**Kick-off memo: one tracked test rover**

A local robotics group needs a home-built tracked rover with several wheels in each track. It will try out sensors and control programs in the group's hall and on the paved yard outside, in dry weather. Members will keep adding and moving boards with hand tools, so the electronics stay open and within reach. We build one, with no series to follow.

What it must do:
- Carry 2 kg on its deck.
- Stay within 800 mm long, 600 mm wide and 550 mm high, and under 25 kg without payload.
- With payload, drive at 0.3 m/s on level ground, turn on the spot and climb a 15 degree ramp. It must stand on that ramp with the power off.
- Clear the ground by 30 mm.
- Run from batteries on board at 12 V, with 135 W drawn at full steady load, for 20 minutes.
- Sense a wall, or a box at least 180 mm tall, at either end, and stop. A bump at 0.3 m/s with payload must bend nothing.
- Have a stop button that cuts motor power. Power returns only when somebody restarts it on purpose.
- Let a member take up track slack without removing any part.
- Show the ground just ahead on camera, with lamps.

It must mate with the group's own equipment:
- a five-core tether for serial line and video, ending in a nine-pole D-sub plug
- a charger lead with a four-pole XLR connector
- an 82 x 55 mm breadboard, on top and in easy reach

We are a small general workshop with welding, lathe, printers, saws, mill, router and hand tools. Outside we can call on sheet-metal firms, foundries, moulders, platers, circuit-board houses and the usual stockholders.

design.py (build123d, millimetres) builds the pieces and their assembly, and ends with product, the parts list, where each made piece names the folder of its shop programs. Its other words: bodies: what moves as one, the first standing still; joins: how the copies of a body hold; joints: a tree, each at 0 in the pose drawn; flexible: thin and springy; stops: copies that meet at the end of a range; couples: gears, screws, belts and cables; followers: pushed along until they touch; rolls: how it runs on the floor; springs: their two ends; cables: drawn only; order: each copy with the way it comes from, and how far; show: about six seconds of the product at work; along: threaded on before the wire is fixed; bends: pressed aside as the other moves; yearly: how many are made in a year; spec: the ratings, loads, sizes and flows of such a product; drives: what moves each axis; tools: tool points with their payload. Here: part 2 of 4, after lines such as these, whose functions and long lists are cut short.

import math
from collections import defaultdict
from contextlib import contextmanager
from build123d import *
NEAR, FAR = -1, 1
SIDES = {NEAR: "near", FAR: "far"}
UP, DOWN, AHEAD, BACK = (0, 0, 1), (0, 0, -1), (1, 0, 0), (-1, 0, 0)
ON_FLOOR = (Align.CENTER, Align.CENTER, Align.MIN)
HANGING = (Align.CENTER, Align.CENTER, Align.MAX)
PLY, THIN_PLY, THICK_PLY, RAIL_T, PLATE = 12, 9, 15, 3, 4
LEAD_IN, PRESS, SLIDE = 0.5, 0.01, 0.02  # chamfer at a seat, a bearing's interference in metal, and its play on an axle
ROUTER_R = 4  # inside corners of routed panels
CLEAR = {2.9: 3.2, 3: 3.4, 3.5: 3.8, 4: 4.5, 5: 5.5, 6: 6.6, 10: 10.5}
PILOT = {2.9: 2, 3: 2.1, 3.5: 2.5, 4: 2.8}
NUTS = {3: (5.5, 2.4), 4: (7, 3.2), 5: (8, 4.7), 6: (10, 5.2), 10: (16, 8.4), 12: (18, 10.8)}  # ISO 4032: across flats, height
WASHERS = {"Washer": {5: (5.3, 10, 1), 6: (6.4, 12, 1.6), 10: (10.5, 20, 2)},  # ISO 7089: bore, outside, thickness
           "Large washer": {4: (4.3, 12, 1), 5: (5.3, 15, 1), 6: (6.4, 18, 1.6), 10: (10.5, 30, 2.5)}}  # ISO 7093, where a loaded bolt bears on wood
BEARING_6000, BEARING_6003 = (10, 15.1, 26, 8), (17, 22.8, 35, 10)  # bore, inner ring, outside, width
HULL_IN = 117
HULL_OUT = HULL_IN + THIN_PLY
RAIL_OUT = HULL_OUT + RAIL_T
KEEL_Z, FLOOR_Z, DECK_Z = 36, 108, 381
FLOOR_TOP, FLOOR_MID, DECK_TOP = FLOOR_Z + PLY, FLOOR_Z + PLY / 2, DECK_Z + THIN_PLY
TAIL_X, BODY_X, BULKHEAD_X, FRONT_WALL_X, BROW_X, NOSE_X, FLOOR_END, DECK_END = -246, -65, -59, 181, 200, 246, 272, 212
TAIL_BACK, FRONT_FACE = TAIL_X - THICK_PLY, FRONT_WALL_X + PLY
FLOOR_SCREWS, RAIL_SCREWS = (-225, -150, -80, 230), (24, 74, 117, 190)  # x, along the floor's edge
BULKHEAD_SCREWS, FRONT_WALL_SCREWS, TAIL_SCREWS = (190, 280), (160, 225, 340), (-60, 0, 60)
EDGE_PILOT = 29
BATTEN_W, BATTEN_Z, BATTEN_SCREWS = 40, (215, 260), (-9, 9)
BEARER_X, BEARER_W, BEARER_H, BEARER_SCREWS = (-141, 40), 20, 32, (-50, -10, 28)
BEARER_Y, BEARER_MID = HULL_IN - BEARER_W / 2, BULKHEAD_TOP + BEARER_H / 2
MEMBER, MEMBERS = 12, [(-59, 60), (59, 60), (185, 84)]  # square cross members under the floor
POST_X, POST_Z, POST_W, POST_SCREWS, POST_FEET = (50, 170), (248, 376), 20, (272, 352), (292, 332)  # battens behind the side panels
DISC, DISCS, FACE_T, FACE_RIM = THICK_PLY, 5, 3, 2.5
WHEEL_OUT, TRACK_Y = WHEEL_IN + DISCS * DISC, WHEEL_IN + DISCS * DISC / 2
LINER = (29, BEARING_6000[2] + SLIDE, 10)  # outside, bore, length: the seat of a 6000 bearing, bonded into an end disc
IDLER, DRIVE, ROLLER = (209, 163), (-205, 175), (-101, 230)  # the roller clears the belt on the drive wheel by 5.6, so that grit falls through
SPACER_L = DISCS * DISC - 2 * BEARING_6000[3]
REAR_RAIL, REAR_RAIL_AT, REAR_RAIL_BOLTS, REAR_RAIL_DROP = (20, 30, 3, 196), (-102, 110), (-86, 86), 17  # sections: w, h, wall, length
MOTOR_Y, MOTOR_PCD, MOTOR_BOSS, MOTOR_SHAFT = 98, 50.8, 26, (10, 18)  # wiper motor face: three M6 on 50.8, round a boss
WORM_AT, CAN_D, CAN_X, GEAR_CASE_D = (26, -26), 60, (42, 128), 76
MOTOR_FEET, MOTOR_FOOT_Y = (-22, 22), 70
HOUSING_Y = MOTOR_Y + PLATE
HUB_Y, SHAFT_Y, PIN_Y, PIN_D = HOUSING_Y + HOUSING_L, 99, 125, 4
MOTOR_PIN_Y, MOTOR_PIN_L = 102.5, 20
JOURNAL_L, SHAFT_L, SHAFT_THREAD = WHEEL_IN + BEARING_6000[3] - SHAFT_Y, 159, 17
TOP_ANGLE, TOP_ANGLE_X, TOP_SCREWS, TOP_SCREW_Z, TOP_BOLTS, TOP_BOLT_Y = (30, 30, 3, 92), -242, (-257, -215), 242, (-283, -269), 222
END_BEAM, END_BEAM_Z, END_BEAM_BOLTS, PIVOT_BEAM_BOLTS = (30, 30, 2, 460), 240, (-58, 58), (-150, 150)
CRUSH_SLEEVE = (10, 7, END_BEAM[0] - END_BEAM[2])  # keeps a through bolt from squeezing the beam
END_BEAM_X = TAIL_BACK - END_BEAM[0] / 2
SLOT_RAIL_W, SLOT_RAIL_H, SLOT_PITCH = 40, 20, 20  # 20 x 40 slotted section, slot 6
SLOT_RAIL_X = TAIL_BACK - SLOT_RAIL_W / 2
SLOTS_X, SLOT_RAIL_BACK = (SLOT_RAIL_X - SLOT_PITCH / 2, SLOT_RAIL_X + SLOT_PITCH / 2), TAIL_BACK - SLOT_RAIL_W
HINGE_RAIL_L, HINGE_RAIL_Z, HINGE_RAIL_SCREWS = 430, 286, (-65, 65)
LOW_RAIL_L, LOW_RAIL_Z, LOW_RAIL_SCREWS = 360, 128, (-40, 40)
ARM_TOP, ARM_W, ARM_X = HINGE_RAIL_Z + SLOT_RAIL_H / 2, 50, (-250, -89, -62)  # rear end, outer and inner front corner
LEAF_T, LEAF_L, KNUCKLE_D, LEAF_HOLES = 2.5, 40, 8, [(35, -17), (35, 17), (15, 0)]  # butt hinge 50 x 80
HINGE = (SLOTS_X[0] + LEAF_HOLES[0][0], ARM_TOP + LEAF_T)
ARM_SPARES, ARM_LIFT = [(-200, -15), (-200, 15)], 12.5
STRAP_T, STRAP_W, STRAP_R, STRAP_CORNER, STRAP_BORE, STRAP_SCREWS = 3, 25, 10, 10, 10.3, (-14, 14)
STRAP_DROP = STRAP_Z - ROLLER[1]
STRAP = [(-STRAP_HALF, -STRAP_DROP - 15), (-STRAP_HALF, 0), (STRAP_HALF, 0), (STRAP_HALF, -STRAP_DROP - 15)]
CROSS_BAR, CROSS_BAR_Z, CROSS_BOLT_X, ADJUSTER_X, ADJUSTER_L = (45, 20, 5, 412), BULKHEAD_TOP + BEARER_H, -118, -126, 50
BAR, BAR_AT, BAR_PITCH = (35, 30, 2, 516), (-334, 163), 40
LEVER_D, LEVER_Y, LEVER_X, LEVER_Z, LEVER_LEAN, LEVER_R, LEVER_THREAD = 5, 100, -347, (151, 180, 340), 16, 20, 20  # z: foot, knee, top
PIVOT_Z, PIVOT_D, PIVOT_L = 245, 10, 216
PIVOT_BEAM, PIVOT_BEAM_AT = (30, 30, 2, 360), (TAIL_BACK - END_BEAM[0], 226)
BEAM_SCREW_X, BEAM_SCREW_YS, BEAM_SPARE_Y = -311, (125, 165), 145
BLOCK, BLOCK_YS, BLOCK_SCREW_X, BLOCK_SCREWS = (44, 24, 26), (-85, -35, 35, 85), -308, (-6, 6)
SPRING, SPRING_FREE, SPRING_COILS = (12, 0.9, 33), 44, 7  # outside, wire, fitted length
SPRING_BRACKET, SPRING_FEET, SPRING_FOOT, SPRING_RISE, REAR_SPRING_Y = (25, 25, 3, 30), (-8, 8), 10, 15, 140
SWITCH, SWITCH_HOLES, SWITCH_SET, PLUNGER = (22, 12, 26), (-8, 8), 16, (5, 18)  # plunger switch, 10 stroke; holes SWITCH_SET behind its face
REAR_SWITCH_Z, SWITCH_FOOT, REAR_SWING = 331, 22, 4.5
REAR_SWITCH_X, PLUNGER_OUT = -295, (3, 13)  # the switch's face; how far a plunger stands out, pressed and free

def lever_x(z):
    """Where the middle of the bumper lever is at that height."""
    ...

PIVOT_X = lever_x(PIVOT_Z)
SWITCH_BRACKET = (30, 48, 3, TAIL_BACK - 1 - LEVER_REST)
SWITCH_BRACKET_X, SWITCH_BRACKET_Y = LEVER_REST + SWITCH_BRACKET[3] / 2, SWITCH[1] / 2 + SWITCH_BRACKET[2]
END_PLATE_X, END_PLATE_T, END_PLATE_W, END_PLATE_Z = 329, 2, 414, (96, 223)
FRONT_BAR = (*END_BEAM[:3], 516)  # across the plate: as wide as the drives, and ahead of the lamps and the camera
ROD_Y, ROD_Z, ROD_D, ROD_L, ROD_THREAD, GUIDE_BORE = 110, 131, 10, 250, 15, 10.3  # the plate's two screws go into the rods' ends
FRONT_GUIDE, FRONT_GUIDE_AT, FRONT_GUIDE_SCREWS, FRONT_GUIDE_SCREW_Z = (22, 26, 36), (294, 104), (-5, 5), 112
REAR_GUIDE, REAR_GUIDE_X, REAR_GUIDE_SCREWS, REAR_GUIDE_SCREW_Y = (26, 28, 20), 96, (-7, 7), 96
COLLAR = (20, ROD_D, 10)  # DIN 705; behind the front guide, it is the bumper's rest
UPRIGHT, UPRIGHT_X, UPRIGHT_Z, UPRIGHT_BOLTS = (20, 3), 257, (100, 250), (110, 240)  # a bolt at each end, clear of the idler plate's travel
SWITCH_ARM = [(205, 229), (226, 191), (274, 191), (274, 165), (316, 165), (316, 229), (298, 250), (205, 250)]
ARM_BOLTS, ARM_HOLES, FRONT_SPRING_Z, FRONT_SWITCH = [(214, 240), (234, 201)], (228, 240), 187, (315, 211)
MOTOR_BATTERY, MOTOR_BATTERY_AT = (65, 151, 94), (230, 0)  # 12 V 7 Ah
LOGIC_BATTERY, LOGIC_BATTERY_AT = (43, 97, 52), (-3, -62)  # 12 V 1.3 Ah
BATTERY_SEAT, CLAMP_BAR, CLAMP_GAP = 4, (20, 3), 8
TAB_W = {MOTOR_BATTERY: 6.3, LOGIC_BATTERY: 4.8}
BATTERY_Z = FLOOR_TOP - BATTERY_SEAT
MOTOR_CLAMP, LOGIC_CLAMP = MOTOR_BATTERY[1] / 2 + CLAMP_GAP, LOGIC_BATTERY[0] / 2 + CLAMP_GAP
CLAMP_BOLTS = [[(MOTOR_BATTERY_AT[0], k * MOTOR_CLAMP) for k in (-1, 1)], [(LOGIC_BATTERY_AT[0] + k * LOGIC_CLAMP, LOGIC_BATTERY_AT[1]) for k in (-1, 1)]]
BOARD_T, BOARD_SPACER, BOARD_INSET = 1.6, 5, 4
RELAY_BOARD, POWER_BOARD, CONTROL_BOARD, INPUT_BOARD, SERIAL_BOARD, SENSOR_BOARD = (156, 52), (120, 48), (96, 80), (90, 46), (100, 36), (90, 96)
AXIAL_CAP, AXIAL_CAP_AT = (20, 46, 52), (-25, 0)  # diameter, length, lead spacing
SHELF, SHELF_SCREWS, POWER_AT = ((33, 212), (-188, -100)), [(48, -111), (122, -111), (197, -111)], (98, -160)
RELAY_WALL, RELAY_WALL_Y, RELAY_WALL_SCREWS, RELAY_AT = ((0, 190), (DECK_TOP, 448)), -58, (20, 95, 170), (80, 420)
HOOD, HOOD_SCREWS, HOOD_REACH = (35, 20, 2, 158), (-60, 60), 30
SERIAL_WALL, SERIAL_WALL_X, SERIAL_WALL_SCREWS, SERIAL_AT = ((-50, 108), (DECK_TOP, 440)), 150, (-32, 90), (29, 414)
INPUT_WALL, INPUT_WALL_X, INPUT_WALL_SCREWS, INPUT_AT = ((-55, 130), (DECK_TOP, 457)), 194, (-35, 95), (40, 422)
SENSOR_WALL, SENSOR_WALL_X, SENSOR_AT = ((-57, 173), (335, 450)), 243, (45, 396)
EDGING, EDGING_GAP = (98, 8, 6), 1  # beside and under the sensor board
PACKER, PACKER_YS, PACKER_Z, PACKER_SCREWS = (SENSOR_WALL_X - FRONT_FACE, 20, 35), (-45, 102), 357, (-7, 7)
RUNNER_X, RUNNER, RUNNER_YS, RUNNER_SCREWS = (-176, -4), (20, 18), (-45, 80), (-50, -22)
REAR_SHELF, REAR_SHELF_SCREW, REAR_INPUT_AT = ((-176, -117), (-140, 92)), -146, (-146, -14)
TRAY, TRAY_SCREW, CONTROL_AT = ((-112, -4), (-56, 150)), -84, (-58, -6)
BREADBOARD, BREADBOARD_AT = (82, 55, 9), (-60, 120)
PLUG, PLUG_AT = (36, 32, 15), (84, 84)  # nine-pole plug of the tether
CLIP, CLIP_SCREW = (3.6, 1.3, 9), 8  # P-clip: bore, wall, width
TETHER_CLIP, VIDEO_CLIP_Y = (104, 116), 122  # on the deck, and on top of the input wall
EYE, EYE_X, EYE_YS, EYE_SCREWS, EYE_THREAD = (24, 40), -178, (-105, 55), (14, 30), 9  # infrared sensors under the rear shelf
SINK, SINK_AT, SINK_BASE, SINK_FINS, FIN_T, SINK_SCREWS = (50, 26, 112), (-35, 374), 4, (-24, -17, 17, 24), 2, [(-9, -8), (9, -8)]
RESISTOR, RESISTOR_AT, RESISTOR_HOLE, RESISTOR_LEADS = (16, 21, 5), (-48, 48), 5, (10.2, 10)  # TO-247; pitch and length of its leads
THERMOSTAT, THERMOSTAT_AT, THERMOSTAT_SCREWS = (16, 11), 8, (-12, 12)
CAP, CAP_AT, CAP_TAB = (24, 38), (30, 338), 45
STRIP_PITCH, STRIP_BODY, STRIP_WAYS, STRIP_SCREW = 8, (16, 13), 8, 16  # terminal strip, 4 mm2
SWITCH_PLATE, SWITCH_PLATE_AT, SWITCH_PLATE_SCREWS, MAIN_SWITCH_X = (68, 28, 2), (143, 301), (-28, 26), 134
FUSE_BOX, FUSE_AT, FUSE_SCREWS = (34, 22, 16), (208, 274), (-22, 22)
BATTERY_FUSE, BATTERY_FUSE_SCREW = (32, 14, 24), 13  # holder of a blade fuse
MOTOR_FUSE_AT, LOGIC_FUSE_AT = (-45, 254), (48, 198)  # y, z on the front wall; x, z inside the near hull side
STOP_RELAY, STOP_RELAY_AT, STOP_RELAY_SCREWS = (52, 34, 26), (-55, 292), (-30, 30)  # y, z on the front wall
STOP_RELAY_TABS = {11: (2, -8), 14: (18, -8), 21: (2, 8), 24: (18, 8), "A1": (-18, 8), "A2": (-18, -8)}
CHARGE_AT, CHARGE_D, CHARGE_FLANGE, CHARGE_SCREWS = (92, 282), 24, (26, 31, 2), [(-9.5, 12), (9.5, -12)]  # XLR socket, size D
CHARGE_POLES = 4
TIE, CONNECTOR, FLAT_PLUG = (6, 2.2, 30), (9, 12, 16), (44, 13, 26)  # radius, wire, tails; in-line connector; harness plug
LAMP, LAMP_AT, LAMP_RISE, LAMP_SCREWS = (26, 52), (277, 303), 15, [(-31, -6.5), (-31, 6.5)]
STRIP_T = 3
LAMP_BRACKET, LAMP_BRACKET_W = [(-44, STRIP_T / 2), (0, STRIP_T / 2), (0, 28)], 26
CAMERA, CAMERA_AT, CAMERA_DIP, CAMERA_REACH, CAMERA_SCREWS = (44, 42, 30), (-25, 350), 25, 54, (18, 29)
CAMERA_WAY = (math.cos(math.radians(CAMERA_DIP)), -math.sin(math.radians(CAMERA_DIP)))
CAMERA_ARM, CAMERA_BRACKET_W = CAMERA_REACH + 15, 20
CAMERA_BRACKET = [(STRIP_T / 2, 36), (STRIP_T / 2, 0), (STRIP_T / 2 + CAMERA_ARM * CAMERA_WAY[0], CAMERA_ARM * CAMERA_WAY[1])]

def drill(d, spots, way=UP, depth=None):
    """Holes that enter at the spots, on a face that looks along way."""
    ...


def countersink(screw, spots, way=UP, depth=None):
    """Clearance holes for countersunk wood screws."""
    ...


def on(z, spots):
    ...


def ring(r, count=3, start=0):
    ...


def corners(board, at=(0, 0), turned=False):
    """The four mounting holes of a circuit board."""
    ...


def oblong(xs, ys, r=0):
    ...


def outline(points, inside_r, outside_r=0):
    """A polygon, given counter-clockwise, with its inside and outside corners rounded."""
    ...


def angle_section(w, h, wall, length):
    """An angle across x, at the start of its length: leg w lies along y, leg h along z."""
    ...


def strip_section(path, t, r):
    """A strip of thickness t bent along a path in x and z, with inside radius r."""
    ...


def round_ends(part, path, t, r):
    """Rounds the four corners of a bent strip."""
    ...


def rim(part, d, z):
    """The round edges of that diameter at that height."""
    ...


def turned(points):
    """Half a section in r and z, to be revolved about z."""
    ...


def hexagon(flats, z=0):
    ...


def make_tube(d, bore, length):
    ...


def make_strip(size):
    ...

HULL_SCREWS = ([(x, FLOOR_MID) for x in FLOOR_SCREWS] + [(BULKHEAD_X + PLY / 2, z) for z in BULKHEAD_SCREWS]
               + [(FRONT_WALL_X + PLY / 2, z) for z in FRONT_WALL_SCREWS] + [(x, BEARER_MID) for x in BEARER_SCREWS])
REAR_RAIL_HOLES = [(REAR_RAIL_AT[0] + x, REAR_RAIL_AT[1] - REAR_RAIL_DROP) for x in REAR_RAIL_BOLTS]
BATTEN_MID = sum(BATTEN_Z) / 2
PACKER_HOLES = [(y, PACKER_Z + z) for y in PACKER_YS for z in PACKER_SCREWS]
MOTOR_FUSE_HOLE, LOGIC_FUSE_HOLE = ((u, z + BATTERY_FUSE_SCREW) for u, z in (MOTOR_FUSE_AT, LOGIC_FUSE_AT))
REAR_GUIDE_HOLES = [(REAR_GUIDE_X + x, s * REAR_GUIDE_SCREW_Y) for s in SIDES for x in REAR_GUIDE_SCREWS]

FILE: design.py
def make_end_beam():
    w, h, wall, length = END_BEAM
    with BuildPart() as beam:
        with BuildSketch(Plane.YZ):
            Rectangle(w, h)
            Rectangle(w - 2 * wall, h - 2 * wall, mode=Mode.SUBTRACT)
        extrude(amount=length / 2, both=True)
        drill(CLEAR[6], [(y, 0, 0) for y in END_BEAM_BOLTS + PIVOT_BEAM_BOLTS], (0, 1, 0))
        drill(CRUSH_SLEEVE[0] + 0.2, [(y, w / 2, 0) for y in END_BEAM_BOLTS + PIVOT_BEAM_BOLTS], (0, 1, 0), wall)
        tops = [(s * TOP_BOLT_Y, x - END_BEAM_X) for x in TOP_BOLTS for s in SIDES]
        drill(CLEAR[5], on(0, tops))
        drill(CRUSH_SLEEVE[0] + 0.2, on(-h / 2, tops), DOWN, wall)
    return beam.part


def make_crush_sleeve():
    return make_tube(*CRUSH_SLEEVE)


def make_pivot_beam():
    rise, reach = END_BEAM_Z - PIVOT_BEAM_AT[1], PIVOT_BEAM_AT[0] - BLOCK_SCREW_X
    with BuildPart() as beam:
        extrude(angle_section(*PIVOT_BEAM), PIVOT_BEAM[3], dir=AHEAD)
        drill(CLEAR[6], [(y, 0, rise) for y in END_BEAM_BOLTS + PIVOT_BEAM_BOLTS], (0, -1, 0))
        drill(CLEAR[4], [(y + k, reach, 0) for y in BLOCK_YS for k in BLOCK_SCREWS], DOWN)
        drill(CLEAR[5], [(s * y, PIVOT_BEAM_AT[0] - BEAM_SCREW_X, 0) for y in (*BEAM_SCREW_YS, BEAM_SPARE_Y) for s in SIDES], DOWN)
    return beam.part


ADJUSTER_HOLES = [(s * TRACK_Y, ADJUSTER_X - BEARER_X[0]) for s in SIDES]


def make_cross_bar():
    """Tapped M12 for the two tension screws."""
    with BuildPart() as bar:
        extrude(angle_section(*CROSS_BAR), CROSS_BAR[3], dir=AHEAD)
        drill(12, on(0, ADJUSTER_HOLES), DOWN)
        drill(CLEAR[5], [(s * BEARER_Y, CROSS_BOLT_X - BEARER_X[0], 0) for s in SIDES], DOWN)
        drill(CLEAR[4], [(s * TRACK_Y, 33, 0) for s in SIDES], DOWN)
        drill(CLEAR[4], [(s * y, 0, 13) for y in (146, 186) for s in SIDES], (0, -1, 0))
    return bar.part


def make_tension_arm():
    """Drawn for the near side; turned over, it serves the far side."""
    with BuildPart() as arm:
        extrude(outline([(ARM_X[0], -ARM_W / 2), (ARM_X[1], -ARM_W / 2), (ARM_X[2], ARM_W / 2), (ARM_X[0], ARM_W / 2)], 0, 2), PLATE)
        drill(CLEAR[4], [(HINGE[0] + x, y, PLATE) for x, y in LEAF_HOLES])
        drill(CLEAR[5], on(PLATE, ARM_SPARES + [(ROLLER[0], y) for y in STRAP_SCREWS]))
    return arm.part


def make_roller_strap():
    with BuildPart() as strap:
        extrude(strip_section(STRAP, STRAP_T, STRAP_R), STRAP_W / 2, both=True)
        round_ends(strap, STRAP, STRAP_T, STRAP_CORNER)
        drill(STRAP_BORE, [(0, 0, -STRAP_DROP)], AHEAD)
        drill(CLEAR[5], [(x, 0, 0) for x in STRAP_SCREWS])
    return strap.part


# ======================================================================== bumpers
REAR_SPRING_Z = LOW_RAIL_Z + SLOT_RAIL_H / 2 + SPRING_RISE
FRONT_SPRING_Y, FRONT_SPRING_X = HULL_OUT - SPRING_RISE, END_PLATE_X - SPRING[2]


def make_bumper_bar():
    with BuildPart() as bar:
        extrude(angle_section(*BAR), BAR[3], dir=AHEAD)
        with Locations((0, BAR_AT[0] - LEVER_X, 0)):
            with GridLocations(BAR_PITCH, 0, 12, 1):
                Hole(CLEAR[5] / 2)
        drill(CLEAR[6], [(s * REAR_SPRING_Y, 0, BAR_AT[1] - REAR_SPRING_Z) for s in SIDES], (0, -1, 0))  # the tie screws slide in these
    return bar.part


def make_bumper_lever():
    """M5 at its foot, which is the origin."""
    foot, knee, top = LEVER_Z
    with BuildPart() as lever:
        with BuildLine(Plane.XZ):
            FilletPolyline((0, 0), (0, knee - foot), (lever_x(top) - LEVER_X, top - foot), radius=LEVER_R)
        with BuildSketch():
            Circle(LEVER_D / 2)
        sweep()
    return lever.part


def make_pivot_shaft():
    """The levers pass through it, and an M4 set screw in each end locks them."""
    with BuildPart() as shaft:
        Cylinder(PIVOT_D / 2, PIVOT_L, rotation=(0, 90, 0))
        drill(LEVER_D + 0.1, [(s * LEVER_Y, 0, 0) for s in SIDES])
        for s in SIDES:
            drill(4, [(s * PIVOT_L / 2, 0, 0)], (s, 0, 0), PIVOT_L / 2 - LEVER_Y)
    return shaft.part


BLOCK_X, BLOCK_Z = PIVOT_BEAM_AT[0] - PIVOT_BEAM[2] - BLOCK[0] / 2, PIVOT_BEAM_AT[1] + PIVOT_BEAM[2]


def make_pivot_block():
    with BuildPart() as block:
        Box(*BLOCK, align=ON_FLOOR)
        drill(PIVOT_D + 0.2, [(PIVOT_X - BLOCK_X, 0, PIVOT_Z - BLOCK_Z)], (0, 1, 0))
        drill(4, [(BLOCK_SCREW_X - BLOCK_X, y, 0) for y in BLOCK_SCREWS], DOWN, 15)  # M4
    return block.part


def make_spring_bracket():
    with BuildPart() as bracket:
        extrude(angle_section(*SPRING_BRACKET), SPRING_BRACKET[3], dir=AHEAD)
        drill(CLEAR[4], [(x, SPRING_FOOT, 0) for x in SPRING_FEET], DOWN)
        drill(5, [(0, 0, SPRING_RISE)], (0, -1, 0))  # M5
    return bracket.part


def make_return_spring():
    return make_tube(SPRING[0], SPRING[0] - 2 * SPRING[1], SPRING[2])


def make_switch_bracket():
    with BuildPart() as bracket:
        extrude(angle_section(*SWITCH_BRACKET), SWITCH_BRACKET[3], dir=AHEAD)
        drill(CLEAR[4], [(SWITCH_BRACKET_X - x, SWITCH_FOOT, 0) for x in SLOTS_X], DOWN)
        drill(3, [(SWITCH_BRACKET_X - REAR_SWITCH_X - SWITCH_SET, 0, REAR_SWITCH_Z - ARM_TOP + z) for z in SWITCH_HOLES], (0, -1, 0))  # M3
    return bracket.part


def make_end_plate():
    """Drawn in y and z."""
    with BuildPart() as plate:
        extrude(oblong((-END_PLATE_W / 2, END_PLATE_W / 2), END_PLATE_Z, 2), END_PLATE_T)
        drill(CLEAR[4], [(s * ROD_Y, ROD_Z, END_PLATE_T) for s in SIDES])
    return plate.part


def make_front_bar():
    """Lies against the end plate; the rods' screws pass through both."""
    w, h, wall, length = FRONT_BAR
    with BuildPart() as bar:
        with BuildSketch(Plane.YZ):
            Rectangle(w, h)
            Rectangle(w - 2 * wall, h - 2 * wall, mode=Mode.SUBTRACT)
        extrude(amount=length / 2, both=True)
        drill(CLEAR[4], [(s * ROD_Y, 0, 0) for s in SIDES], (0, 1, 0))
        drill(CRUSH_SLEEVE[0] + 0.2, [(s * ROD_Y, w / 2, 0) for s in SIDES], (0, 1, 0), wall)
    return bar.part


def make_bumper_rod():
    """z = 0 is its rear end; M4 in its front end."""
    with BuildPart() as rod:
        Cylinder(ROD_D / 2, ROD_L, align=ON_FLOOR)
        chamfer(rim(rod, ROD_D, 0), 2 * LEAD_IN)
        drill(4, [(0, 0, ROD_L)], depth=ROD_THREAD)
    return rod.part


def make_guide(size, bore_y, bore_z):
    """A block with its back on y = 0, and a bore along x for a bumper rod."""
    with BuildPart() as guide:
        Box(*size, align=(Align.CENTER, Align.MAX, Align.MIN))
        drill(GUIDE_BORE, [(0, bore_y, bore_z)], AHEAD)
    return guide.part


def make_front_guide():
    with BuildPart() as guide:
        add(make_guide(FRONT_GUIDE, ROD_Y - HULL_OUT, ROD_Z - FRONT_GUIDE_AT[1]))
        drill(4, [(x, 0, FRONT_GUIDE_SCREW_Z - FRONT_GUIDE_AT[1]) for x in FRONT_GUIDE_SCREWS], (0, 1, 0), 15)  # M4
    return guide.part


def make_rear_guide():
    with BuildPart() as guide:
        add(make_guide(REAR_GUIDE, ROD_Y - HULL_IN, ROD_Z - FLOOR_TOP))
        countersink(3.5, [(x, REAR_GUIDE_SCREW_Y - HULL_IN, REAR_GUIDE[2]) for x in REAR_GUIDE_SCREWS])
    return guide.part


def make_upright():
    with BuildPart() as upright:
        extrude(oblong((-UPRIGHT[0] / 2, UPRIGHT[0] / 2), UPRIGHT_Z, 2), UPRIGHT[1])
        drill(CLEAR[4], [(0, z, UPRIGHT[1]) for z in UPRIGHT_BOLTS])
    return upright.part


FRONT_FEET = [(FRONT_SPRING_X - SPRING_FOOT, FRONT_SPRING_Z + z) for z in SPRING_FEET]
FRONT_SWITCH_HOLES = [(FRONT_SWITCH[0] - SWITCH_SET, FRONT_SWITCH[1] + z) for z in SWITCH_HOLES]


def make_switch_arm():
    with BuildPart() as arm:
        extrude(outline(SWITCH_ARM, 2, 2), RAIL_T)
        drill(CLEAR[5], on(RAIL_T, ARM_BOLTS))
        drill(CLEAR[4], on(RAIL_T, FRONT_FEET + [(x, UPRIGHT_BOLTS[1]) for x in ARM_HOLES + (UPRIGHT_X,)]))
        drill(3, on(RAIL_T, FRONT_SWITCH_HOLES))  # M3
    return arm.part


# ======================================================================== carriers, brackets and boards
def make_clamp_bar(half):
    with BuildPart() as bar:
        extrude(oblong((-half - 9, half + 9), (-CLAMP_BAR[0] / 2, CLAMP_BAR[0] / 2), 3), CLAMP_BAR[1])
        drill(CLEAR[6], [(k * half, 0, 0) for k in (-1, 1)])
    return bar.part


def make_short_battery_bar():
    return make_clamp_bar(LOGIC_CLAMP)


def make_long_battery_bar():
    return make_clamp_bar(MOTOR_CLAMP)


def make_shelf():
    with BuildPart() as shelf:
        extrude(oblong(*SHELF), PLY)
        countersink(3.5, on(PLY, SHELF_SCREWS))
        drill(PILOT[2.9], on(PLY, corners(POWER_BOARD, POWER_AT)))
    return shelf.part


def make_standing_wall(size, board, at, feet, tops):
    """An upright carrier on the deck, with its board's side up."""
    with BuildPart() as wall:
        extrude(oblong(*size), PLY)
        drill(PILOT[2.9], on(PLY, corners(board, at)))
        drill(PILOT[3.5], [(u, DECK_TOP, PLY / 2) for u in feet], (0, -1, 0), EDGE_PILOT)
        drill(PILOT[2.9], [(u, size[1][1], PLY / 2) for u in tops], (0, 1, 0), 16)
    return wall.part


def make_relay_wall():
    return make_standing_wall(RELAY_WALL, RELAY_BOARD, RELAY_AT, RELAY_WALL_SCREWS, [RELAY_AT[0] + u for u in HOOD_SCREWS])


def make_serial_wall():
    """Its board faces backward, so it is drawn in -y and z."""
    (y0, y1), zs = SERIAL_WALL
    return make_standing_wall(((-y1, -y0), zs), SERIAL_BOARD, (-SERIAL_AT[0], SERIAL_AT[1]), [-y for y in SERIAL_WALL_SCREWS], [u - SERIAL_AT[0] for u in HOOD_SCREWS])


def make_input_wall():
    return make_standing_wall(INPUT_WALL, INPUT_BOARD, INPUT_AT, INPUT_WALL_SCREWS, [VIDEO_CLIP_Y - CLIP_SCREW])


CAMERA_HOLES = [(CAMERA_AT[0], CAMERA_AT[1] + z) for z in CAMERA_SCREWS]


def make_sensor_wall():
    with BuildPart() as wall:
        extrude(oblong(*SENSOR_WALL), PLY)
        countersink(3.5, on(PLY, PACKER_HOLES))
        drill(PILOT[2.9], on(PLY, corners(SENSOR_BOARD, SENSOR_AT) + CAMERA_HOLES))
    return wall.part


def make_edging():
    return make_strip(EDGING)


def make_packer():
    with BuildPart() as packer:
        Box(*PACKER)
        for end in (-1, 1):
            drill(PILOT[3.5], [(end * PACKER[0] / 2, 0, z) for z in PACKER_SCREWS], (end, 0, 0), PACKER[0] / 2 - 1.5)
    return packer.part


def make_runner():
    middle = sum(RUNNER_X) / 2
    with BuildPart() as runner:
        Box(RUNNER_X[1] - RUNNER_X[0], *RUNNER, align=ON_FLOOR)
        drill(PILOT[3.5], [(x - middle, 0, RUNNER[1]) for x in (REAR_SHELF_SCREW, TRAY_SCREW, *RUNNER_SCREWS)])
    return runner.part


EYE_HOLES = [(EYE_X + x, y) for y in EYE_YS for x in EYE_SCREWS]


def make_rear_shelf():
    with BuildPart() as shelf:
        extrude(oblong(*REAR_SHELF), PLY)
        countersink(3.5, [(REAR_SHELF_SCREW, y, PLY) for y in RUNNER_YS])
        drill(CLEAR[3], on(PLY, EYE_HOLES))
        drill(PILOT[2.9], on(PLY, corners(INPUT_BOARD, REAR_INPUT_AT, turned=True)))
    return shelf.part


def make_tray():
    with BuildPart() as tray:
        extrude(oblong(*TRAY), THIN_PLY)
        countersink(3.5, [(TRAY_SCREW, y, THIN_PLY) for y in RUNNER_YS])
        drill(PILOT[2.9], on(THIN_PLY, corners(CONTROL_BOARD, CONTROL_AT)))
    return tray.part


def make_hood():
    with BuildPart() as hood:
        extrude(angle_section(*HOOD), HOOD[3], dir=AHEAD)
        drill(CLEAR[2.9], [(x, HOOD_REACH, 0) for x in HOOD_SCREWS], DOWN)
    return hood.part


def sink_outline():
    w, h, _ = SINK
    fins = [p for x in SINK_FINS[::-1] for p in ((x + FIN_T / 2, SINK_BASE), (x + FIN_T / 2, h), (x - FIN_T / 2, h), (x - FIN_T / 2, SINK_BASE))]
    return [(-w / 2, 0), (w / 2, 0), *fins[1:-1]]


def make_heat_sink():
    """Finned section along x, tapped M3 for the two starting resistors and the thermostat."""
    with BuildPart() as sink:
        with BuildSketch(Plane.YZ):
            Polygon(*sink_outline(), align=None)
        extrude(amount=SINK[2] / 2, both=True)
        drill(CLEAR[3.5], [(along, -across, SINK_BASE) for across, along in SINK_SCREWS])
        drill(3, on(SINK_BASE, [(along, 0) for along in RESISTOR_AT] + [(THERMOSTAT_AT, across) for across in THERMOSTAT_SCREWS]))
    return sink.part


def make_switch_plate():
    w, h, t = SWITCH_PLATE
    with BuildPart() as plate:
        extrude(oblong((-w / 2, w / 2), (-h / 2, h / 2), 2), t)
        drill(12.2, [(MAIN_SWITCH_X - SWITCH_PLATE_AT[0], 0, t)])  # M12 switch bush
        drill(CLEAR[2.9], [(x, 0, t) for x in SWITCH_PLATE_SCREWS])
        drill(CLEAR[4], [(10, y, t) for y in (-7, 7)])
    return plate.part


def make_lamp_bracket():
    with BuildPart() as bracket:
        extrude(strip_section(LAMP_BRACKET, STRIP_T, STRIP_T), LAMP_BRACKET_W / 2, both=True)
        round_ends(bracket, LAMP_BRACKET, STRIP_T, STRIP_T)
        drill(CLEAR[2.9], on(STRIP_T, LAMP_SCREWS))
        drill(CLEAR[4], [(0, 0, LAMP_RISE)], AHEAD)
    return bracket.part


CAMERA_SEAT = Vector(STRIP_T / 2 + CAMERA_REACH * CAMERA_WAY[0], 0, CAMERA_REACH * CAMERA_WAY[1])
CAMERA_UP = Vector(-CAMERA_WAY[1], 0, CAMERA_WAY[0])


def make_camera_bracket():
    with BuildPart() as bracket:
        extrude(strip_section(CAMERA_BRACKET, STRIP_T, STRIP_T), CAMERA_BRACKET_W / 2, both=True)
        round_ends(bracket, CAMERA_BRACKET, STRIP_T, STRIP_T)
        drill(CLEAR[2.9], [(0, 0, z) for z in CAMERA_SCREWS], BACK, 2 * STRIP_T)
        drill(CLEAR[4], [CAMERA_SEAT], CAMERA_UP, STRIP_T)
    return bracket.part


def make_board(size):
    with BuildPart() as board:
        Box(*size, BOARD_T, align=ON_FLOOR)
        drill(CLEAR[2.9], on(BOARD_T, corners(size)))
    return board.part


def make_relay_board():
    return make_board(RELAY_BOARD)


def make_power_board():
    return make_board(POWER_BOARD)


def make_control_board():
    return make_board(CONTROL_BOARD)


def make_input_board():
    return make_board(INPUT_BOARD)


def make_serial_board():
    return make_board(SERIAL_BOARD)


def make_sensor_board():
    return make_board(SENSOR_BOARD)


# ======================================================================== bought parts
def make_screw(kind, d, length):
    """The origin lies on the face that bears on the work."""
    with BuildPart() as screw:
        if kind == "WOOD":
            revolve(turned([(0, -length), (d / 2, 1.2 * d - length), (d / 2, -d / 2), (d, 0), (0, 0)]), Axis.Z)
        else:
            Cylinder(d / 2, length, align=HANGING)
        if kind == "ISO4014":
            extrude(hexagon(NUTS[d][0]), 0.64 * d)
        elif kind == "ISO4762":
            Cylinder(0.83 * d, d, align=ON_FLOOR)
            extrude(hexagon(0.83 * d, d), -d / 2, mode=Mode.SUBTRACT)
        elif kind == "ISO4026":
            extrude(hexagon(d / 2), -0.39 * length, mode=Mode.SUBTRACT)
        elif kind != "WOOD":
            height = (0.55 if kind == "ISO7380" else 0.8) * d
            Cylinder(0.9 * d, height, align=ON_FLOOR)
            fillet(screw.edges().sort_by(Axis.Z)[-1], 0.7 * height)
    return screw.part


def make_nut(d, flats=None, height=None, collar=0):
    flats, height = (flats, height) if flats else NUTS[d]
    with BuildPart() as nut:
        extrude(hexagon(flats), height)
        if collar:
            Cylinder(flats / 2 - 0.5, height + collar, align=ON_FLOOR)
        Hole(d / 2)
    return nut.part


def make_washer(kind, d):
    bore, outside, t = WASHERS[kind][d]
    return make_tube(outside, bore, t)


def make_pin(d, length):
    with BuildPart() as pin:
        Cylinder(d / 2, length, align=ON_FLOOR)
    return pin.part


def make_spring_pin(length):
    """Slotted, and drawn as it sits in its hole; 4.4 across when free."""
    with BuildPart() as pin:
        add(make_tube(PIN_D, 0.6 * PIN_D, length))
        Box(PIN_D, 0.3, length, align=(Align.MIN, Align.CENTER, Align.MIN), mode=Mode.SUBTRACT)
    return pin.part


def make_collar():
    with BuildPart() as collar:
        add(make_tube(*COLLAR))
        drill(5, [(0, -COLLAR[0] / 2, COLLAR[2] / 2)], (0, -1, 0), COLLAR[0] / 2)  # M5
    return collar.part


def make_inner_ring(bearing):
    return make_tube(bearing[1], bearing[0], bearing[3])


def make_outer_ring(bearing):
    return make_tube(bearing[2], bearing[1] + 0.6, bearing[3])


def make_slot_nut():
    """For slot 6, M4; z = 0 is the rail's face, and it slides along x."""
    half = [(2.8, -0.6), (2.8, -1.8), (4.9, -1.8), (4.9, -3.3), (3.1, -5.2)]
    with BuildPart() as nut:
        with BuildSketch(Plane.YZ):
            Polygon(*half[::-1], *[(-y, z) for y, z in half], align=None)
        extrude(amount=5, both=True)
        Hole(2)
    return nut.part


def make_leaf(moving):
    """Half a butt hinge along +x, its pin along y; the fixed leaf has three knuckles and the pin."""
    pitch = ARM_W / 5
    with BuildPart() as leaf:
        extrude(Plane.XY.offset(-LEAF_T) * oblong((0, LEAF_L), (-ARM_W / 2, ARM_W / 2)), LEAF_T)
        Cylinder(KNUCKLE_D / 2, ARM_W, rotation=(90, 0, 0))
        with Locations(*[(0, k * pitch, 0) for k in ((-2, 0, 2) if moving else (-1, 1))]):
            Box(KNUCKLE_D + 1.5, pitch + 0.2, KNUCKLE_D + 1, mode=Mode.SUBTRACT)
        Cylinder(2.05 if moving else 2, ARM_W, rotation=(90, 0, 0), mode=Mode.SUBTRACT if moving else Mode.ADD)
        drill(CLEAR[4], on(0, LEAF_HOLES))
    return leaf.part


def make_gearmotor(s):
    """Wiper-class worm gearmotor; z = 0 is its mounting face, and its can points forward."""
    bosses = ring(MOTOR_PCD / 2, start=90)
    with BuildPart() as motor:
        with Locations((0, 0, -12)):
            Cylinder(GEAR_CASE_D / 2, 30, align=HANGING)
        fillet(motor.edges().filter_by(GeomType.CIRCLE), 4)
        with Locations(*bosses):
            Cylinder(6.5, 13, align=HANGING)
        Cylinder(MOTOR_BOSS / 2, 13, align=HANGING)
        with Locations(Plane((-32, *WORM_AT), z_dir=AHEAD)):
            Cylinder(13, CAN_X[0] + 32, align=ON_FLOOR)
        with Locations(Plane((CAN_X[0], *WORM_AT), z_dir=AHEAD)):
            Cylinder(CAN_D / 2, CAN_X[1] - CAN_X[0], align=ON_FLOOR)
        fillet(motor.edges().sort_by(Axis.X)[-1], 10)
        with Locations(Plane((CAN_X[0], *WORM_AT), z_dir=AHEAD)):
            Cylinder(CAN_D / 2 + 2, 8, align=ON_FLOOR)
            Cylinder(10, CAN_X[1] - CAN_X[0] + 6, align=ON_FLOOR)
        with Locations((22, WORM_AT[0] + 14, WORM_AT[1])):
            Box(20, 16, 14)  # terminal block
        drill(6, on(0, bosses), depth=15)
        drill(MOTOR_SHAFT[0] + 0.1, [(0, 0, 0)], depth=26)
        if s == FAR:
            mirror(about=Plane.YZ, mode=Mode.REPLACE)
    return motor.part


def make_motor_shaft():
    with BuildPart() as shaft:
        with Locations((0, 0, -25)):
            Cylinder(MOTOR_SHAFT[0] / 2, 25 + MOTOR_SHAFT[1], align=ON_FLOOR)
        drill(PIN_D, [(0, 0, MOTOR_PIN_Y - MOTOR_Y)], (0, 1, 0))
    return shaft.part


def make_bumper_switch():
    """Its plunger leaves the face at x = 0; two tabs at the back."""
    with BuildPart() as switch:
        Box(*SWITCH, align=(Align.MAX, Align.CENTER, Align.CENTER))
        fillet(switch.edges().filter_by(Axis.Y), 3)
        drill(PLUNGER[0] + 0.1, [(0, 0, 0)], AHEAD, PLUNGER[1] - 2)
        drill(CLEAR[2.9], [(-SWITCH_SET, 0, z) for z in SWITCH_HOLES], (0, 1, 0))
        with Locations(*[(-SWITCH[0] - 2, 0, z) for z in (-5, 5)]):
            Box(6, 4.8, 0.8)
    return switch.part


def battery_tabs(size):
    """The tabs, plus and minus, at the -y end of the lid."""
    return [(k * (size[0] / 2 - 12), 14 - size[1] / 2, size[2] + 6) for k in (1, -1)]


def make_battery(size):
    with BuildPart() as battery:
        Box(*size, align=ON_FLOOR)
        fillet(battery.edges().filter_by(Axis.Z), ROUTER_R)
        with Locations(*battery_tabs(size)):
            Box(TAB_W[size], 0.8, 7, align=HANGING)
    return battery.part


def strip_way(k):
    return (k - (STRIP_WAYS - 1) / 2) * STRIP_PITCH


def make_terminal_strip():
    """Its ways lie side by side along x and take a wire from each end."""
    w, h = STRIP_BODY
    ways = [strip_way(k) for k in range(STRIP_WAYS)]
    with BuildPart() as strip:
        Box(STRIP_WAYS * STRIP_PITCH - 2, 7, 4, align=ON_FLOOR)
        with Locations(*[(x, 0) for x in ways]):
            Box(5, w, 8, align=ON_FLOOR)
            with GridLocations(0, 9, 1, 2):
                Cylinder(2.3, h, align=ON_FLOOR)
        drill(3.2, [(x, y, h) for x in ways for y in (-4.5, 4.5)], depth=3)
        with Locations((-STRIP_SCREW, 0, 4), (STRIP_SCREW, 0, 4)):
            Cylinder(2.9, h, align=ON_FLOOR, mode=Mode.SUBTRACT)
            Hole(1.5)
    return strip.part


def make_resistor():
    """Its screw hole is the origin, and its leads point toward -y."""
    (w, length, t), (pitch, reach) = RESISTOR, RESISTOR_LEADS
    with BuildPart() as resistor:
        extrude(oblong((-w / 2, w / 2), (RESISTOR_HOLE - length, RESISTOR_HOLE)), t)
        with Locations(*[(k * pitch / 2, RESISTOR_HOLE - length, t / 2) for k in (-1, 1)]):
            Box(1.5, 2 * reach, 0.8)
        Hole(CLEAR[3] / 2)
    return resistor.part


def make_thermostat():
    """A snap disc in a can, with a flange along x and two tabs on top."""
    d, h = THERMOSTAT
    with BuildPart() as thermostat:
        extrude(oblong((THERMOSTAT_SCREWS[0] - 3, THERMOSTAT_SCREWS[1] + 3), (-4, 4), 3), 1)
        Cylinder(d / 2, h, align=ON_FLOOR)
        with Locations((0, -5, h), (0, 5, h)):
            Box(4.8, 0.8, 7, align=ON_FLOOR)
        drill(CLEAR[2.9], [(x, 0, 1) for x in THERMOSTAT_SCREWS])
    return thermostat.part


def make_can_capacitor():
    """Its can lies along +y in a clip, with two tags at y = 0."""
    d, length = CAP
    with BuildPart() as cap:
        with Locations((0, length / 2, d / 2 + 1)):
            Cylinder(d / 2, length, rotation=(90, 0, 0))
        fillet(cap.edges().filter_by(GeomType.CIRCLE), 2)
        extrude(oblong((-5, 5), (length / 2, CAP_TAB + 5), 2), 2)
        with Locations((-5, -2, d / 2 + 1), (5, -2, d / 2 + 1)):
            Box(0.8, 6, 4)
        drill(CLEAR[2.9], [(0, CAP_TAB, 2)])
    return cap.part


def make_smoothing_capacitor():
    """An axial can on a bed of glue, with its leads bent down to the board."""
    d, length, span = AXIAL_CAP
    with BuildPart() as cap:
        with Locations((0, 0, d / 2 + 0.5)):
            Cylinder(d / 2, length, rotation=(0, 90, 0))
            fillet(cap.edges().filter_by(GeomType.CIRCLE), 1.5)
            Cylinder(0.5, span + 1.4, rotation=(0, 90, 0))
        with Locations((-span / 2, 0, 0.2), (span / 2, 0, 0.2)):
            Cylinder(0.4, d / 2 + 0.3, align=ON_FLOOR)
        Box(length - 12, 8, 2, align=ON_FLOOR)
    return cap.part


def make_main_switch():
    """Two-pole toggle switch; z = 0 bears on the back of its plate."""
    with BuildPart() as switch:
        Box(22, 17, 18, align=HANGING)
        Cylinder(6, 9, align=ON_FLOOR)
        with Locations(Location((0, 0, 7), (-8, 0, 0))):
            Cone(2, 3, 15, align=ON_FLOOR)
        with Locations((0, 0, -17)):
            with GridLocations(14, 10, 2, 2):
                Box(0.8, 5, 6, align=HANGING)
    return switch.part


def make_fuse_box():
    with BuildPart() as box:
        Box(*FUSE_BOX, align=ON_FLOOR)
        Box(2 * FUSE_SCREWS[1] + 10, 10, 2, align=ON_FLOOR)
        with GridLocations(16, 0, 2, 1):
            Box(5, 19, FUSE_BOX[2] + 6, align=ON_FLOOR)  # the two breakers
        drill(CLEAR[2.9], [(x, 0, 2) for x in FUSE_SCREWS])
    return box.part

def make_battery_fuse():
    """A capped holder with a lead at each end of x, and a lug toward +y."""
    length, w, h = BATTERY_FUSE
    with BuildPart() as holder:
        extrude(oblong((-length / 2, length / 2), (-w / 2, w / 2), 3), h / 2)
        extrude(oblong((3 - length / 2, length / 2 - 3), (1 - w / 2, w / 2 - 1), 2), h)
        extrude(oblong((-5, 5), (0, BATTERY_FUSE_SCREW + 5), 2), 2)
        drill(CLEAR[2.9], [(0, BATTERY_FUSE_SCREW, 2)])
    return holder.part


def make_stop_relay():
    """Lies on its two flanges, with six tabs on top."""
    with BuildPart() as relay:
        Box(*STOP_RELAY, align=ON_FLOOR)
        extrude(oblong((STOP_RELAY_SCREWS[0] - 4, STOP_RELAY_SCREWS[1] + 4), (-8, 8), 3), 2)
        with Locations(*on(STOP_RELAY[2], STOP_RELAY_TABS.values())):
            Box(0.8, 6.3, 9, align=ON_FLOOR)
        drill(CLEAR[3.5], [(x, 0, 2) for x in STOP_RELAY_SCREWS])
    return relay.part


def make_start_button():
    """z = 0 bears on the panel; two tabs at the back."""
    with BuildPart() as button:
        revolve(turned([(0, -18), (6, -18), (6, 0), (9, 0), (8, 4), (5, 4), (5, 6), (0, 6)]), Axis.Z)
        with Locations((-3, 0, -18), (3, 0, -18)):
            Box(0.8, 2.8, 6, align=HANGING)
    return button.part


def make_stop_button():
    with BuildPart() as button:
        revolve(turned([(0, -16), (11, -16), (11, 0), (14.5, 0), (14.5, 8), (9, 8), (9, 14), (20, 14), (20, 19), (14, 24), (0, 25)]), Axis.Z)
    return button.part


def make_stop_contact():
    with BuildPart() as contact:
        Box(30, 36, 24, align=HANGING)
        drill(22, [(0, 0, 0)], depth=12)
    return contact.part


def make_charge_socket():
    """z = 0 bears on the panel; its solder cups are at the back."""
    w, h, t = CHARGE_FLANGE
    with BuildPart() as socket:
        extrude(oblong((-w / 2, w / 2), (-h / 2, h / 2), 3), t)
        Cylinder(CHARGE_D / 2 - 0.3, 20, align=HANGING)
        with Locations(*on(-20, ring(5, CHARGE_POLES, 45))):
            Cylinder(1.5, 6, align=HANGING)
        drill(CLEAR[2.9], on(t, CHARGE_SCREWS))
        drill(19, [(0, 0, t)], depth=3)
        drill(1.6, on(t, ring(5, CHARGE_POLES, 45)), depth=14)
    return socket.part


def make_cable_clip():
    """Its cable runs along x, and its tab lies toward -y."""
    bore, wall, w = CLIP
    with BuildPart() as clip:
        extrude(oblong((-w / 2, w / 2), (-CLIP_SCREW - w / 2, 0), 1), 2 * wall)
        with Locations((0, 0, bore / 2 + wall)):
            Cylinder(bore / 2 + wall, w, rotation=(0, 90, 0))
            Cylinder(bore / 2, w, rotation=(0, 90, 0), mode=Mode.SUBTRACT)
        drill(CLEAR[2.9], [(0, -CLIP_SCREW, 2 * wall)])
    return clip.part


def make_lamp():
    d, length = LAMP
    with BuildPart() as lamp:
        revolve(turned([(0, 0), (d / 2, 0), (d / 2, length - 6), (d / 2 + 1, length - 6), (d / 2 + 1, length), (d / 2 - 2, length), (d / 2 - 2, length - 3), (0, length - 1)]), Axis.Z)
        drill(4, [(0, 0, 0)], DOWN, 10)
    return lamp.part


def make_camera():
    with BuildPart() as camera:
        Box(*CAMERA, align=ON_FLOOR)
        fillet(camera.edges(), 4)
        with Locations(Plane((CAMERA[0] / 2, 0, CAMERA[2] / 2), z_dir=AHEAD)):
            Cylinder(8, 11, align=ON_FLOOR)
        drill(10, [(CAMERA[0] / 2 + 11, 0, CAMERA[2] / 2)], AHEAD, 2)
        drill(4, [(0, 0, 0)], DOWN, 10)
    return camera.part


def make_eye():
    """Infrared sensor in a tube that hangs under z = 0 and looks toward -x."""
    d, length = EYE
    with BuildPart() as eye:
        with Locations((length / 2, 0, -d / 2 - 1)):
            Cylinder(d / 2, length, rotation=(0, 90, 0))
        extrude(oblong((6, length - 2), (-5, 5)), -5)
        drill(d - 4, [(0, 0, -d / 2 - 1)], BACK, 4)
        drill(3, [(x, 0, 0) for x in EYE_SCREWS], depth=EYE_THREAD)
    return eye.part


def make_tether_plug():
    """Its lead leaves toward -x."""
    length, w, h = PLUG
    with BuildPart() as plug:
        extrude(outline([(-length, -7), (-length / 2, -w / 2), (0, -w / 2), (0, w / 2), (-length / 2, w / 2), (-length, 7)], 0, 2), h)
        with Locations((3, 0, h / 2)):
            Box(6, 17, 8)
    return plug.part


def make_wire_tie():
    """Three turns of insulated wire round a bundle that runs along z, with its two tails."""
    r, d, tail = TIE
    with BuildPart() as tie:
        with Locations(*[(0, 0, z) for z in (-2, 0, 2)]):
            Torus(r, d / 2)
        with Locations(Plane((r, 0, 0), z_dir=(0.2, -1, -0.3)), Plane((r, 0, 0), z_dir=(0.3, 1, 0.5))):
            Cylinder(d / 2 - 0.1, tail, align=ON_FLOOR)
    return tie.part


def make_wire_connector():
    with BuildPart() as connector:
        Box(*CONNECTOR)
        fillet(connector.edges().filter_by(Axis.Z), 2)
        Hole(2)
    return connector.part


def make_harness_plug():
    """A mated pair of flat plugs; its wires run along z."""
    w, h, length = FLAT_PLUG
    with BuildPart() as plug:
        Box(w, h - 3, length)
        Box(w + 2, h, length / 3)
        fillet(plug.edges().filter_by(Axis.Z), 2)
        Box(19, 4.4, length, mode=Mode.SUBTRACT)
    return plug.part


def make_breadboard():
    with BuildPart() as board:
        Box(*BREADBOARD, align=ON_FLOOR)
        with Locations(*[(0, y, BREADBOARD[2]) for y in (-19, 0, 19)]):
            Box(BREADBOARD[0] - 6, 2.5, 3, mode=Mode.SUBTRACT)
    return board.part


# ======================================================================== the build, step by step
# Bolts have lock nuts; screws in tapped metal and in slot nuts get thread locker. M10 nuts are tightened to 10 N m.
# The M5 screws in the spring brackets clamp nothing: they are run in finger tight, and a lock nut behind the bracket holds each.
PLACES, BODIES = defaultdict(list), {"frame": []}
JOINS, JOINTS, COUPLES, STOPS, FOLLOWERS, SPRINGS, BENDS, DRIVES = ([] for _ in range(8))
ORDER = [[]]  # the steps of the rover, and of the groups being built aside
ACROSS = (0, 1, 0)
ON_METAL, ON_WOOD = WASHERS


def at(origin, z_dir=UP, x_dir=None):
    """A place with the piece's z along z_dir; on an upright face, its y points up."""
    z_dir = Vector(z_dir)
    return Plane(origin, x_dir or (AHEAD if abs(z_dir.Z) > 0.999 else Vector(UP).cross(z_dir)), z_dir).location


def flank(s, y, spot=(0, 0), way=1):
    """A place on that side at x and z, looking outward (or inward, for way = -1)."""
    return at((spot[0], s * y, spot[1]), (0, s * way, 0))


def flat(s, y, t):
    """A place for a plate drawn in x and z that serves both sides; y is its inner face."""
    return at((0, -y if s == NEAR else y + t, 0), (0, -1, 0))


def lay(corner, w_way, h_way):
    """A place for an angle, by the ways that its legs point."""
    return at(corner, h_way, Vector(w_way).cross(Vector(h_way)))


def copies(name, places, body):
    names = [f"{name}-{len(PLACES[name]) + k + 1}" for k in range(len(places))]
    PLACES[name] += places
    BODIES.setdefault(body, []).extend(names)
    return names


def step(names, way, travel):
    ORDER[-1].append({"put": names, **({"from": [round(v, 4) for v in Vector(way)], "travel": travel} if way is not None else {})})


def lead(*moves):
    """Gives the last step a way in of several straight moves, from its place outward."""
    ORDER[-1][-1] = {"put": ORDER[-1][-1]["put"], "path": moves}


def put(name, places, way=None, travel=60, body="frame"):
    """One step of the order; gives the name of the copy, or of each copy for a list of places."""
    names = copies(name, places if isinstance(places, list) else [places], body)
    step(names, way, travel)
    return names if isinstance(places, list) else names[0]


def put_unit(parts, way, travel=60):
    """The parts of one bought unit, each as name, place and body, in one step."""
    names = [copies(name, [place], body)[0] for name, place, body in parts]
    step(names, way, travel)
    return names


@contextmanager
def group(name, way, travel):
    ORDER.append([])
    yield
    steps = ORDER.pop()
    ORDER[-1].append({"group": name, "steps": steps})
    step(["@" + name], way, travel)


def screws(name, spots, way, body="frame"):
    """Screws whose heads bear at the spots, on a face that looks along way."""
    return put(name, [at(p, way) for p in spots], way, float(name.rpartition("x")[2]) + 2, body)


def washers(d, spots, way, kind=ON_METAL):
    """Washers on a face that looks along way; gives the spots on top of them."""
    put(f"{kind} M{d}", [at(p, way) for p in spots], way, 12)
    return [Vector(p) + Vector(way) * WASHERS[kind][d][2] for p in spots]


def nuts(d, spots, way, body="frame", washer=None, travel=12, then=()):
    """Lock nuts on a face that looks along way; then lists further moves that lead out of the hull."""
    for piece, rise in [(f"{washer} M{d}", 0)] * bool(washer) + [(f"Lock nut M{d}", WASHERS[washer][d][2] if washer else 0)]:
        put(piece, [at(Vector(p) + Vector(way) * rise, way) for p in spots], way, travel, body)
        if then:
            lead(Vector(way) * travel, *then)


def bolts(name, spots, way, grip, body="frame", washer=None, **way_in):
    """Screws through a grip, with lock nuts behind it; gives the screws' names."""
    names = screws(name, spots, way, body)
    nuts(int(name.rpartition("M")[2].partition("x")[0]), [Vector(p) - Vector(way) * grip for p in spots], -Vector(way), body, washer, **way_in)
    return names


def side(s, y, spots):
    return [(x, s * y, z) for x, z in spots]


def within(place, spots):
    return [(place * Pos(p)).position for p in spots]


def bearing(size, place, way, outer_body, inner_body):
    return put_unit([(f"Bearing {size} outer ring", place, outer_body), (f"Bearing {size} inner ring", place, inner_body)], way, 14)


def hinge(name, spot, y, on_body="frame", **more):
    JOINTS.append({"name": name, "type": "hinge", "on": on_body, "moves": name, "at": [spot[0], y, spot[1]], "axis": ACROSS, **more})


def slot_nuts(places):
    """Slid in from the nearer end of the rail, the innermost first."""
    for place in sorted(places, key=lambda p: abs(p.position.Y)):
        put("Slot nut", place, (0, math.copysign(1, place.position.Y), 0), HINGE_RAIL_L / 2 + 10 - abs(place.position.Y))


def stack(s, axle, kind, body, first=None):
    """Glues a wheel's five discs together; gives their names, from the inside out."""
    out = (0, s, 0)
    discs = [put(first or f"{kind} end disc", axle * Pos(0, 0, DISC) * Rot(180, 0, 0), body=body)]
    discs += [put(f"{kind} disc", axle * Pos(0, 0, k * DISC), out, 20, body) for k in range(1, DISCS - 1)]
    discs += [put(f"{kind} end disc", axle * Pos(0, 0, (DISCS - 1) * DISC), out, 20, body)]
    JOINS.extend([a, b, "glue"] for a, b in zip(discs, discs[1:]))
    return discs


def liner(face, disc, body):
    """Bonded into an end disc, flush with the wheel's face."""
    name = put("Bearing liner", face * Pos(0, 0, -LINER[2]), face.z_axis.direction, 20, body)
    JOINS.append([name, disc, "glue"])
    return name


def idle_bearings(s, axle, discs, body, fixed):
    """The outer bearing locates the wheel, and the inner one floats."""
    liner(axle * Rot(180, 0, 0), discs[0], body)
    seat = liner(axle * Pos(0, 0, DISCS * DISC), discs[-1], body)
    bearing(6000, axle, (0, -s, 0), body, fixed)
    put("Spacer tube", axle * Pos(0, 0, BEARING_6000[3]), (0, s, 0), 70, fixed)
    outer, _ = bearing(6000, axle * Pos(0, 0, BEARING_6000[3] + SPACER_L), (0, s, 0), body, fixed)
    JOINS.append([outer, seat, "glue"])


def wheel_face(name, place, disc, body, tie_r=None):
    """Held by the wheel's three tie screws, or glued where it has none."""
    way = place.z_axis.direction
    face = put(name, place, way, 20, body)
    if tie_r:
        screws("Wood screw 4x70", within(place, on(FACE_T, ring(tie_r))), way, body)
    else:
        JOINS.append([face, disc, "glue"])
    return face


def board(name, size, place, screw="Pan screw 2.9x16"):
    """A circuit board on four spacers; place lies on its carrier. Gives the board's own place."""
    way = place.z_axis.direction
    put("Board spacer", [place * Pos(p) for p in corners(size)], way, 10)
    put(name, place * Pos(0, 0, BOARD_SPACER), way, 30)
    put(screw, [place * Pos(p) for p in on(BOARD_SPACER + BOARD_T, corners(size))], way, 40)
    return place * Pos(0, 0, BOARD_SPACER)


# ---- Batteries, hull and drives
put("Floor", Pos(0, 0, FLOOR_Z))
for name, bar, screw, size, spot, holes, way in (("Motor battery", "Long", "M6x120", MOTOR_BATTERY, MOTOR_BATTERY_AT, CLAMP_BOLTS[0], ACROSS),
                                                 ("Logic battery", "Short", "M6x75", LOGIC_BATTERY, LOGIC_BATTERY_AT, CLAMP_BOLTS[1], AHEAD)):
    put(name, Pos(*spot, BATTERY_Z), UP)
    put(f"{bar} battery bar", at((*spot, BATTERY_Z + size[2]), UP, way), UP)
    top = BATTERY_Z + size[2] + CLAMP_BAR[1]
    bolts(f"Cap screw {screw}", on(top, holes), UP, top - FLOOR_Z, washer=ON_WOOD, travel=16)
put("Cross member", [at((x, 0, z), UP, ACROSS) for x, z in MEMBERS], DOWN)
for s, name in SIDES.items():
    out = (0, s, 0)
    with group(f"{name} hull side", out, 60):
        put(f"{name.title()} hull side", flank(s, HULL_IN))
        if s == NEAR:
            LOGIC_FUSE = flank(NEAR, HULL_IN, LOGIC_FUSE_AT, -1)
            put("Logic fuse", LOGIC_FUSE, ACROSS)
            screws("Pan screw 2.9x9.5", side(NEAR, HULL_IN - 2, [LOGIC_FUSE_HOLE]), ACROSS)
        put("Panel batten", [at((x, s * HULL_OUT, sum(POST_Z) / 2), out, UP) for x in POST_X], out)
        screws("Wood screw 3.5x30", side(s, HULL_IN, [(x, z) for x in POST_X for z in POST_FEET]), (0, -s, 0))
    screws("Wood screw 3.5x35", side(s, HULL_OUT, HULL_SCREWS[:len(FLOOR_SCREWS)]), out)
    put("Axle rail", flat(s, HULL_OUT, RAIL_T), out)
    put("Large washer M6", flank(s, HULL_OUT, MEMBERS[2]), out)
    screws("Button screw M6x30", side(s, RAIL_OUT, MEMBERS[:2]) + side(s, HULL_OUT + WASHERS[ON_WOOD][6][2], MEMBERS[2:]), out)
    put("Rear rail", lay((REAR_RAIL_AT[0], s * HULL_OUT, REAR_RAIL_AT[1]), out, DOWN), out)
    bolts("Button screw M5x20", side(s, HULL_OUT + REAR_RAIL[2], REAR_RAIL_HOLES), out, THIN_PLY + REAR_RAIL[2], washer=ON_WOOD)
    put("Motor bracket", at((DRIVE[0], s * (MOTOR_Y + PLATE / 2), FLOOR_TOP), UP, out), UP, 120)
    bolts("Button screw M6x30", [(DRIVE[0] + x, s * MOTOR_FOOT_Y, FLOOR_TOP + PLATE) for x in MOTOR_FEET], UP, PLATE + PLY, washer=ON_WOOD, travel=16)
for s, name in SIDES.items():
    out, drive = (0, s, 0), f"{name} drive"
    with group(f"{name} gearmotor", None, 0):
        motor = put_unit([(f"{name.title()} gearmotor", flank(s, MOTOR_Y, DRIVE), "frame"), (f"{name.title()} gearmotor shaft", flank(s, MOTOR_Y, DRIVE), drive)], None)
        JOINS.append([put("Motor pin", at((DRIVE[0], s * MOTOR_PIN_Y, DRIVE[1] - MOTOR_PIN_L / 2)), UP, 70, drive), motor[1], "press"])
    lead((0, -s * 24, 0), (0, 0, 130))
    with group(f"{name} drive shaft", out, 50):
        shaft = put("Drive shaft", flank(s, SHAFT_Y, DRIVE), body=drive)
        outer, inner = put_unit([(f"Bearing 6003 {part} ring", flank(s, HUB_Y - BEARING_6003[3], DRIVE), body) for part, body in (("outer", "frame"), ("inner", drive))], out, SHAFT_L)
        housing = put("Bearing housing", flank(s, HOUSING_Y, DRIVE), (0, -s, 0), 25)
    screws("Button screw M6x30", within(flank(s, HUB_Y, DRIVE), on(0, ring(MOTOR_PCD / 2, start=90))), out)
    JOINS.extend([[outer, housing, "press"], [inner, shaft, "press"]])
    hinge(drive, DRIVE, s * TRACK_Y)
    # The motor has no brake of its own: its self-locking worm holds the track
    DRIVES.append({"joint": drive, "by": motor, "rated": 5, "peak": 14, "speed": 300, "brake": True})

put("Rear guide", [at((REAR_GUIDE_X, s * HULL_IN, FLOOR_TOP), UP, (s, 0, 0)) for s in SIDES], UP, 40)
screws("Wood screw 3.5x30", on(FLOOR_TOP + REAR_GUIDE[2], REAR_GUIDE_HOLES), UP)

# ---- Tail and walls
put("Tail wall", at((TAIL_X, 0, 0), BACK), BACK)
screws("Wood screw 3.5x35", [(TAIL_BACK, y, FLOOR_MID) for y in TAIL_SCREWS], BACK)
for rail, z, ys in (("Low rail", LOW_RAIL_Z, LOW_RAIL_SCREWS), ("Hinge rail", HINGE_RAIL_Z, HINGE_RAIL_SCREWS)):
    put(rail, at((SLOT_RAIL_X, 0, z), UP, ACROSS), BACK)
    slot_nuts([at((TAIL_BACK, y, z), AHEAD) for y in ys])
    heads = [(TAIL_X, y, z) for y in ys]
    screws("Pan screw M4x20", washers(4, heads, AHEAD, ON_WOOD) if rail == "Low rail" else heads, AHEAD)  # the low rail takes the rear bumper's knocks
REAR_BRACKETS, FRONT_SEATS = [], []
for s in SIDES:
    foot = SLOT_RAIL_BACK, s * REAR_SPRING_Y, LOW_RAIL_Z + SLOT_RAIL_H / 2
    feet = [(foot[0] + SPRING_FOOT, foot[1] + y, foot[2]) for y in SPRING_FEET]
    slot_nuts([at(p, UP, ACROSS) for p in feet])
    REAR_BRACKETS.append(put("Spring bracket", lay(foot, AHEAD, UP), BACK, 40))
    screws("Button screw M4x8", [Vector(p) + (0, 0, SPRING_BRACKET[2]) for p in feet], UP)
put("Bulkhead", at((BULKHEAD_X, 0, 0), AHEAD), UP, 280)
put("Bay batten", Pos((TAIL_X + BULKHEAD_X) / 2, 0, BATTEN_MID), UP, 200)
screws("Wood screw 4x50", [(TAIL_BACK, y, BATTEN_MID) for y in BATTEN_SCREWS], BACK)
screws("Wood screw 4x50", [(BULKHEAD_X + PLY, y, BATTEN_MID) for y in BATTEN_SCREWS], AHEAD)
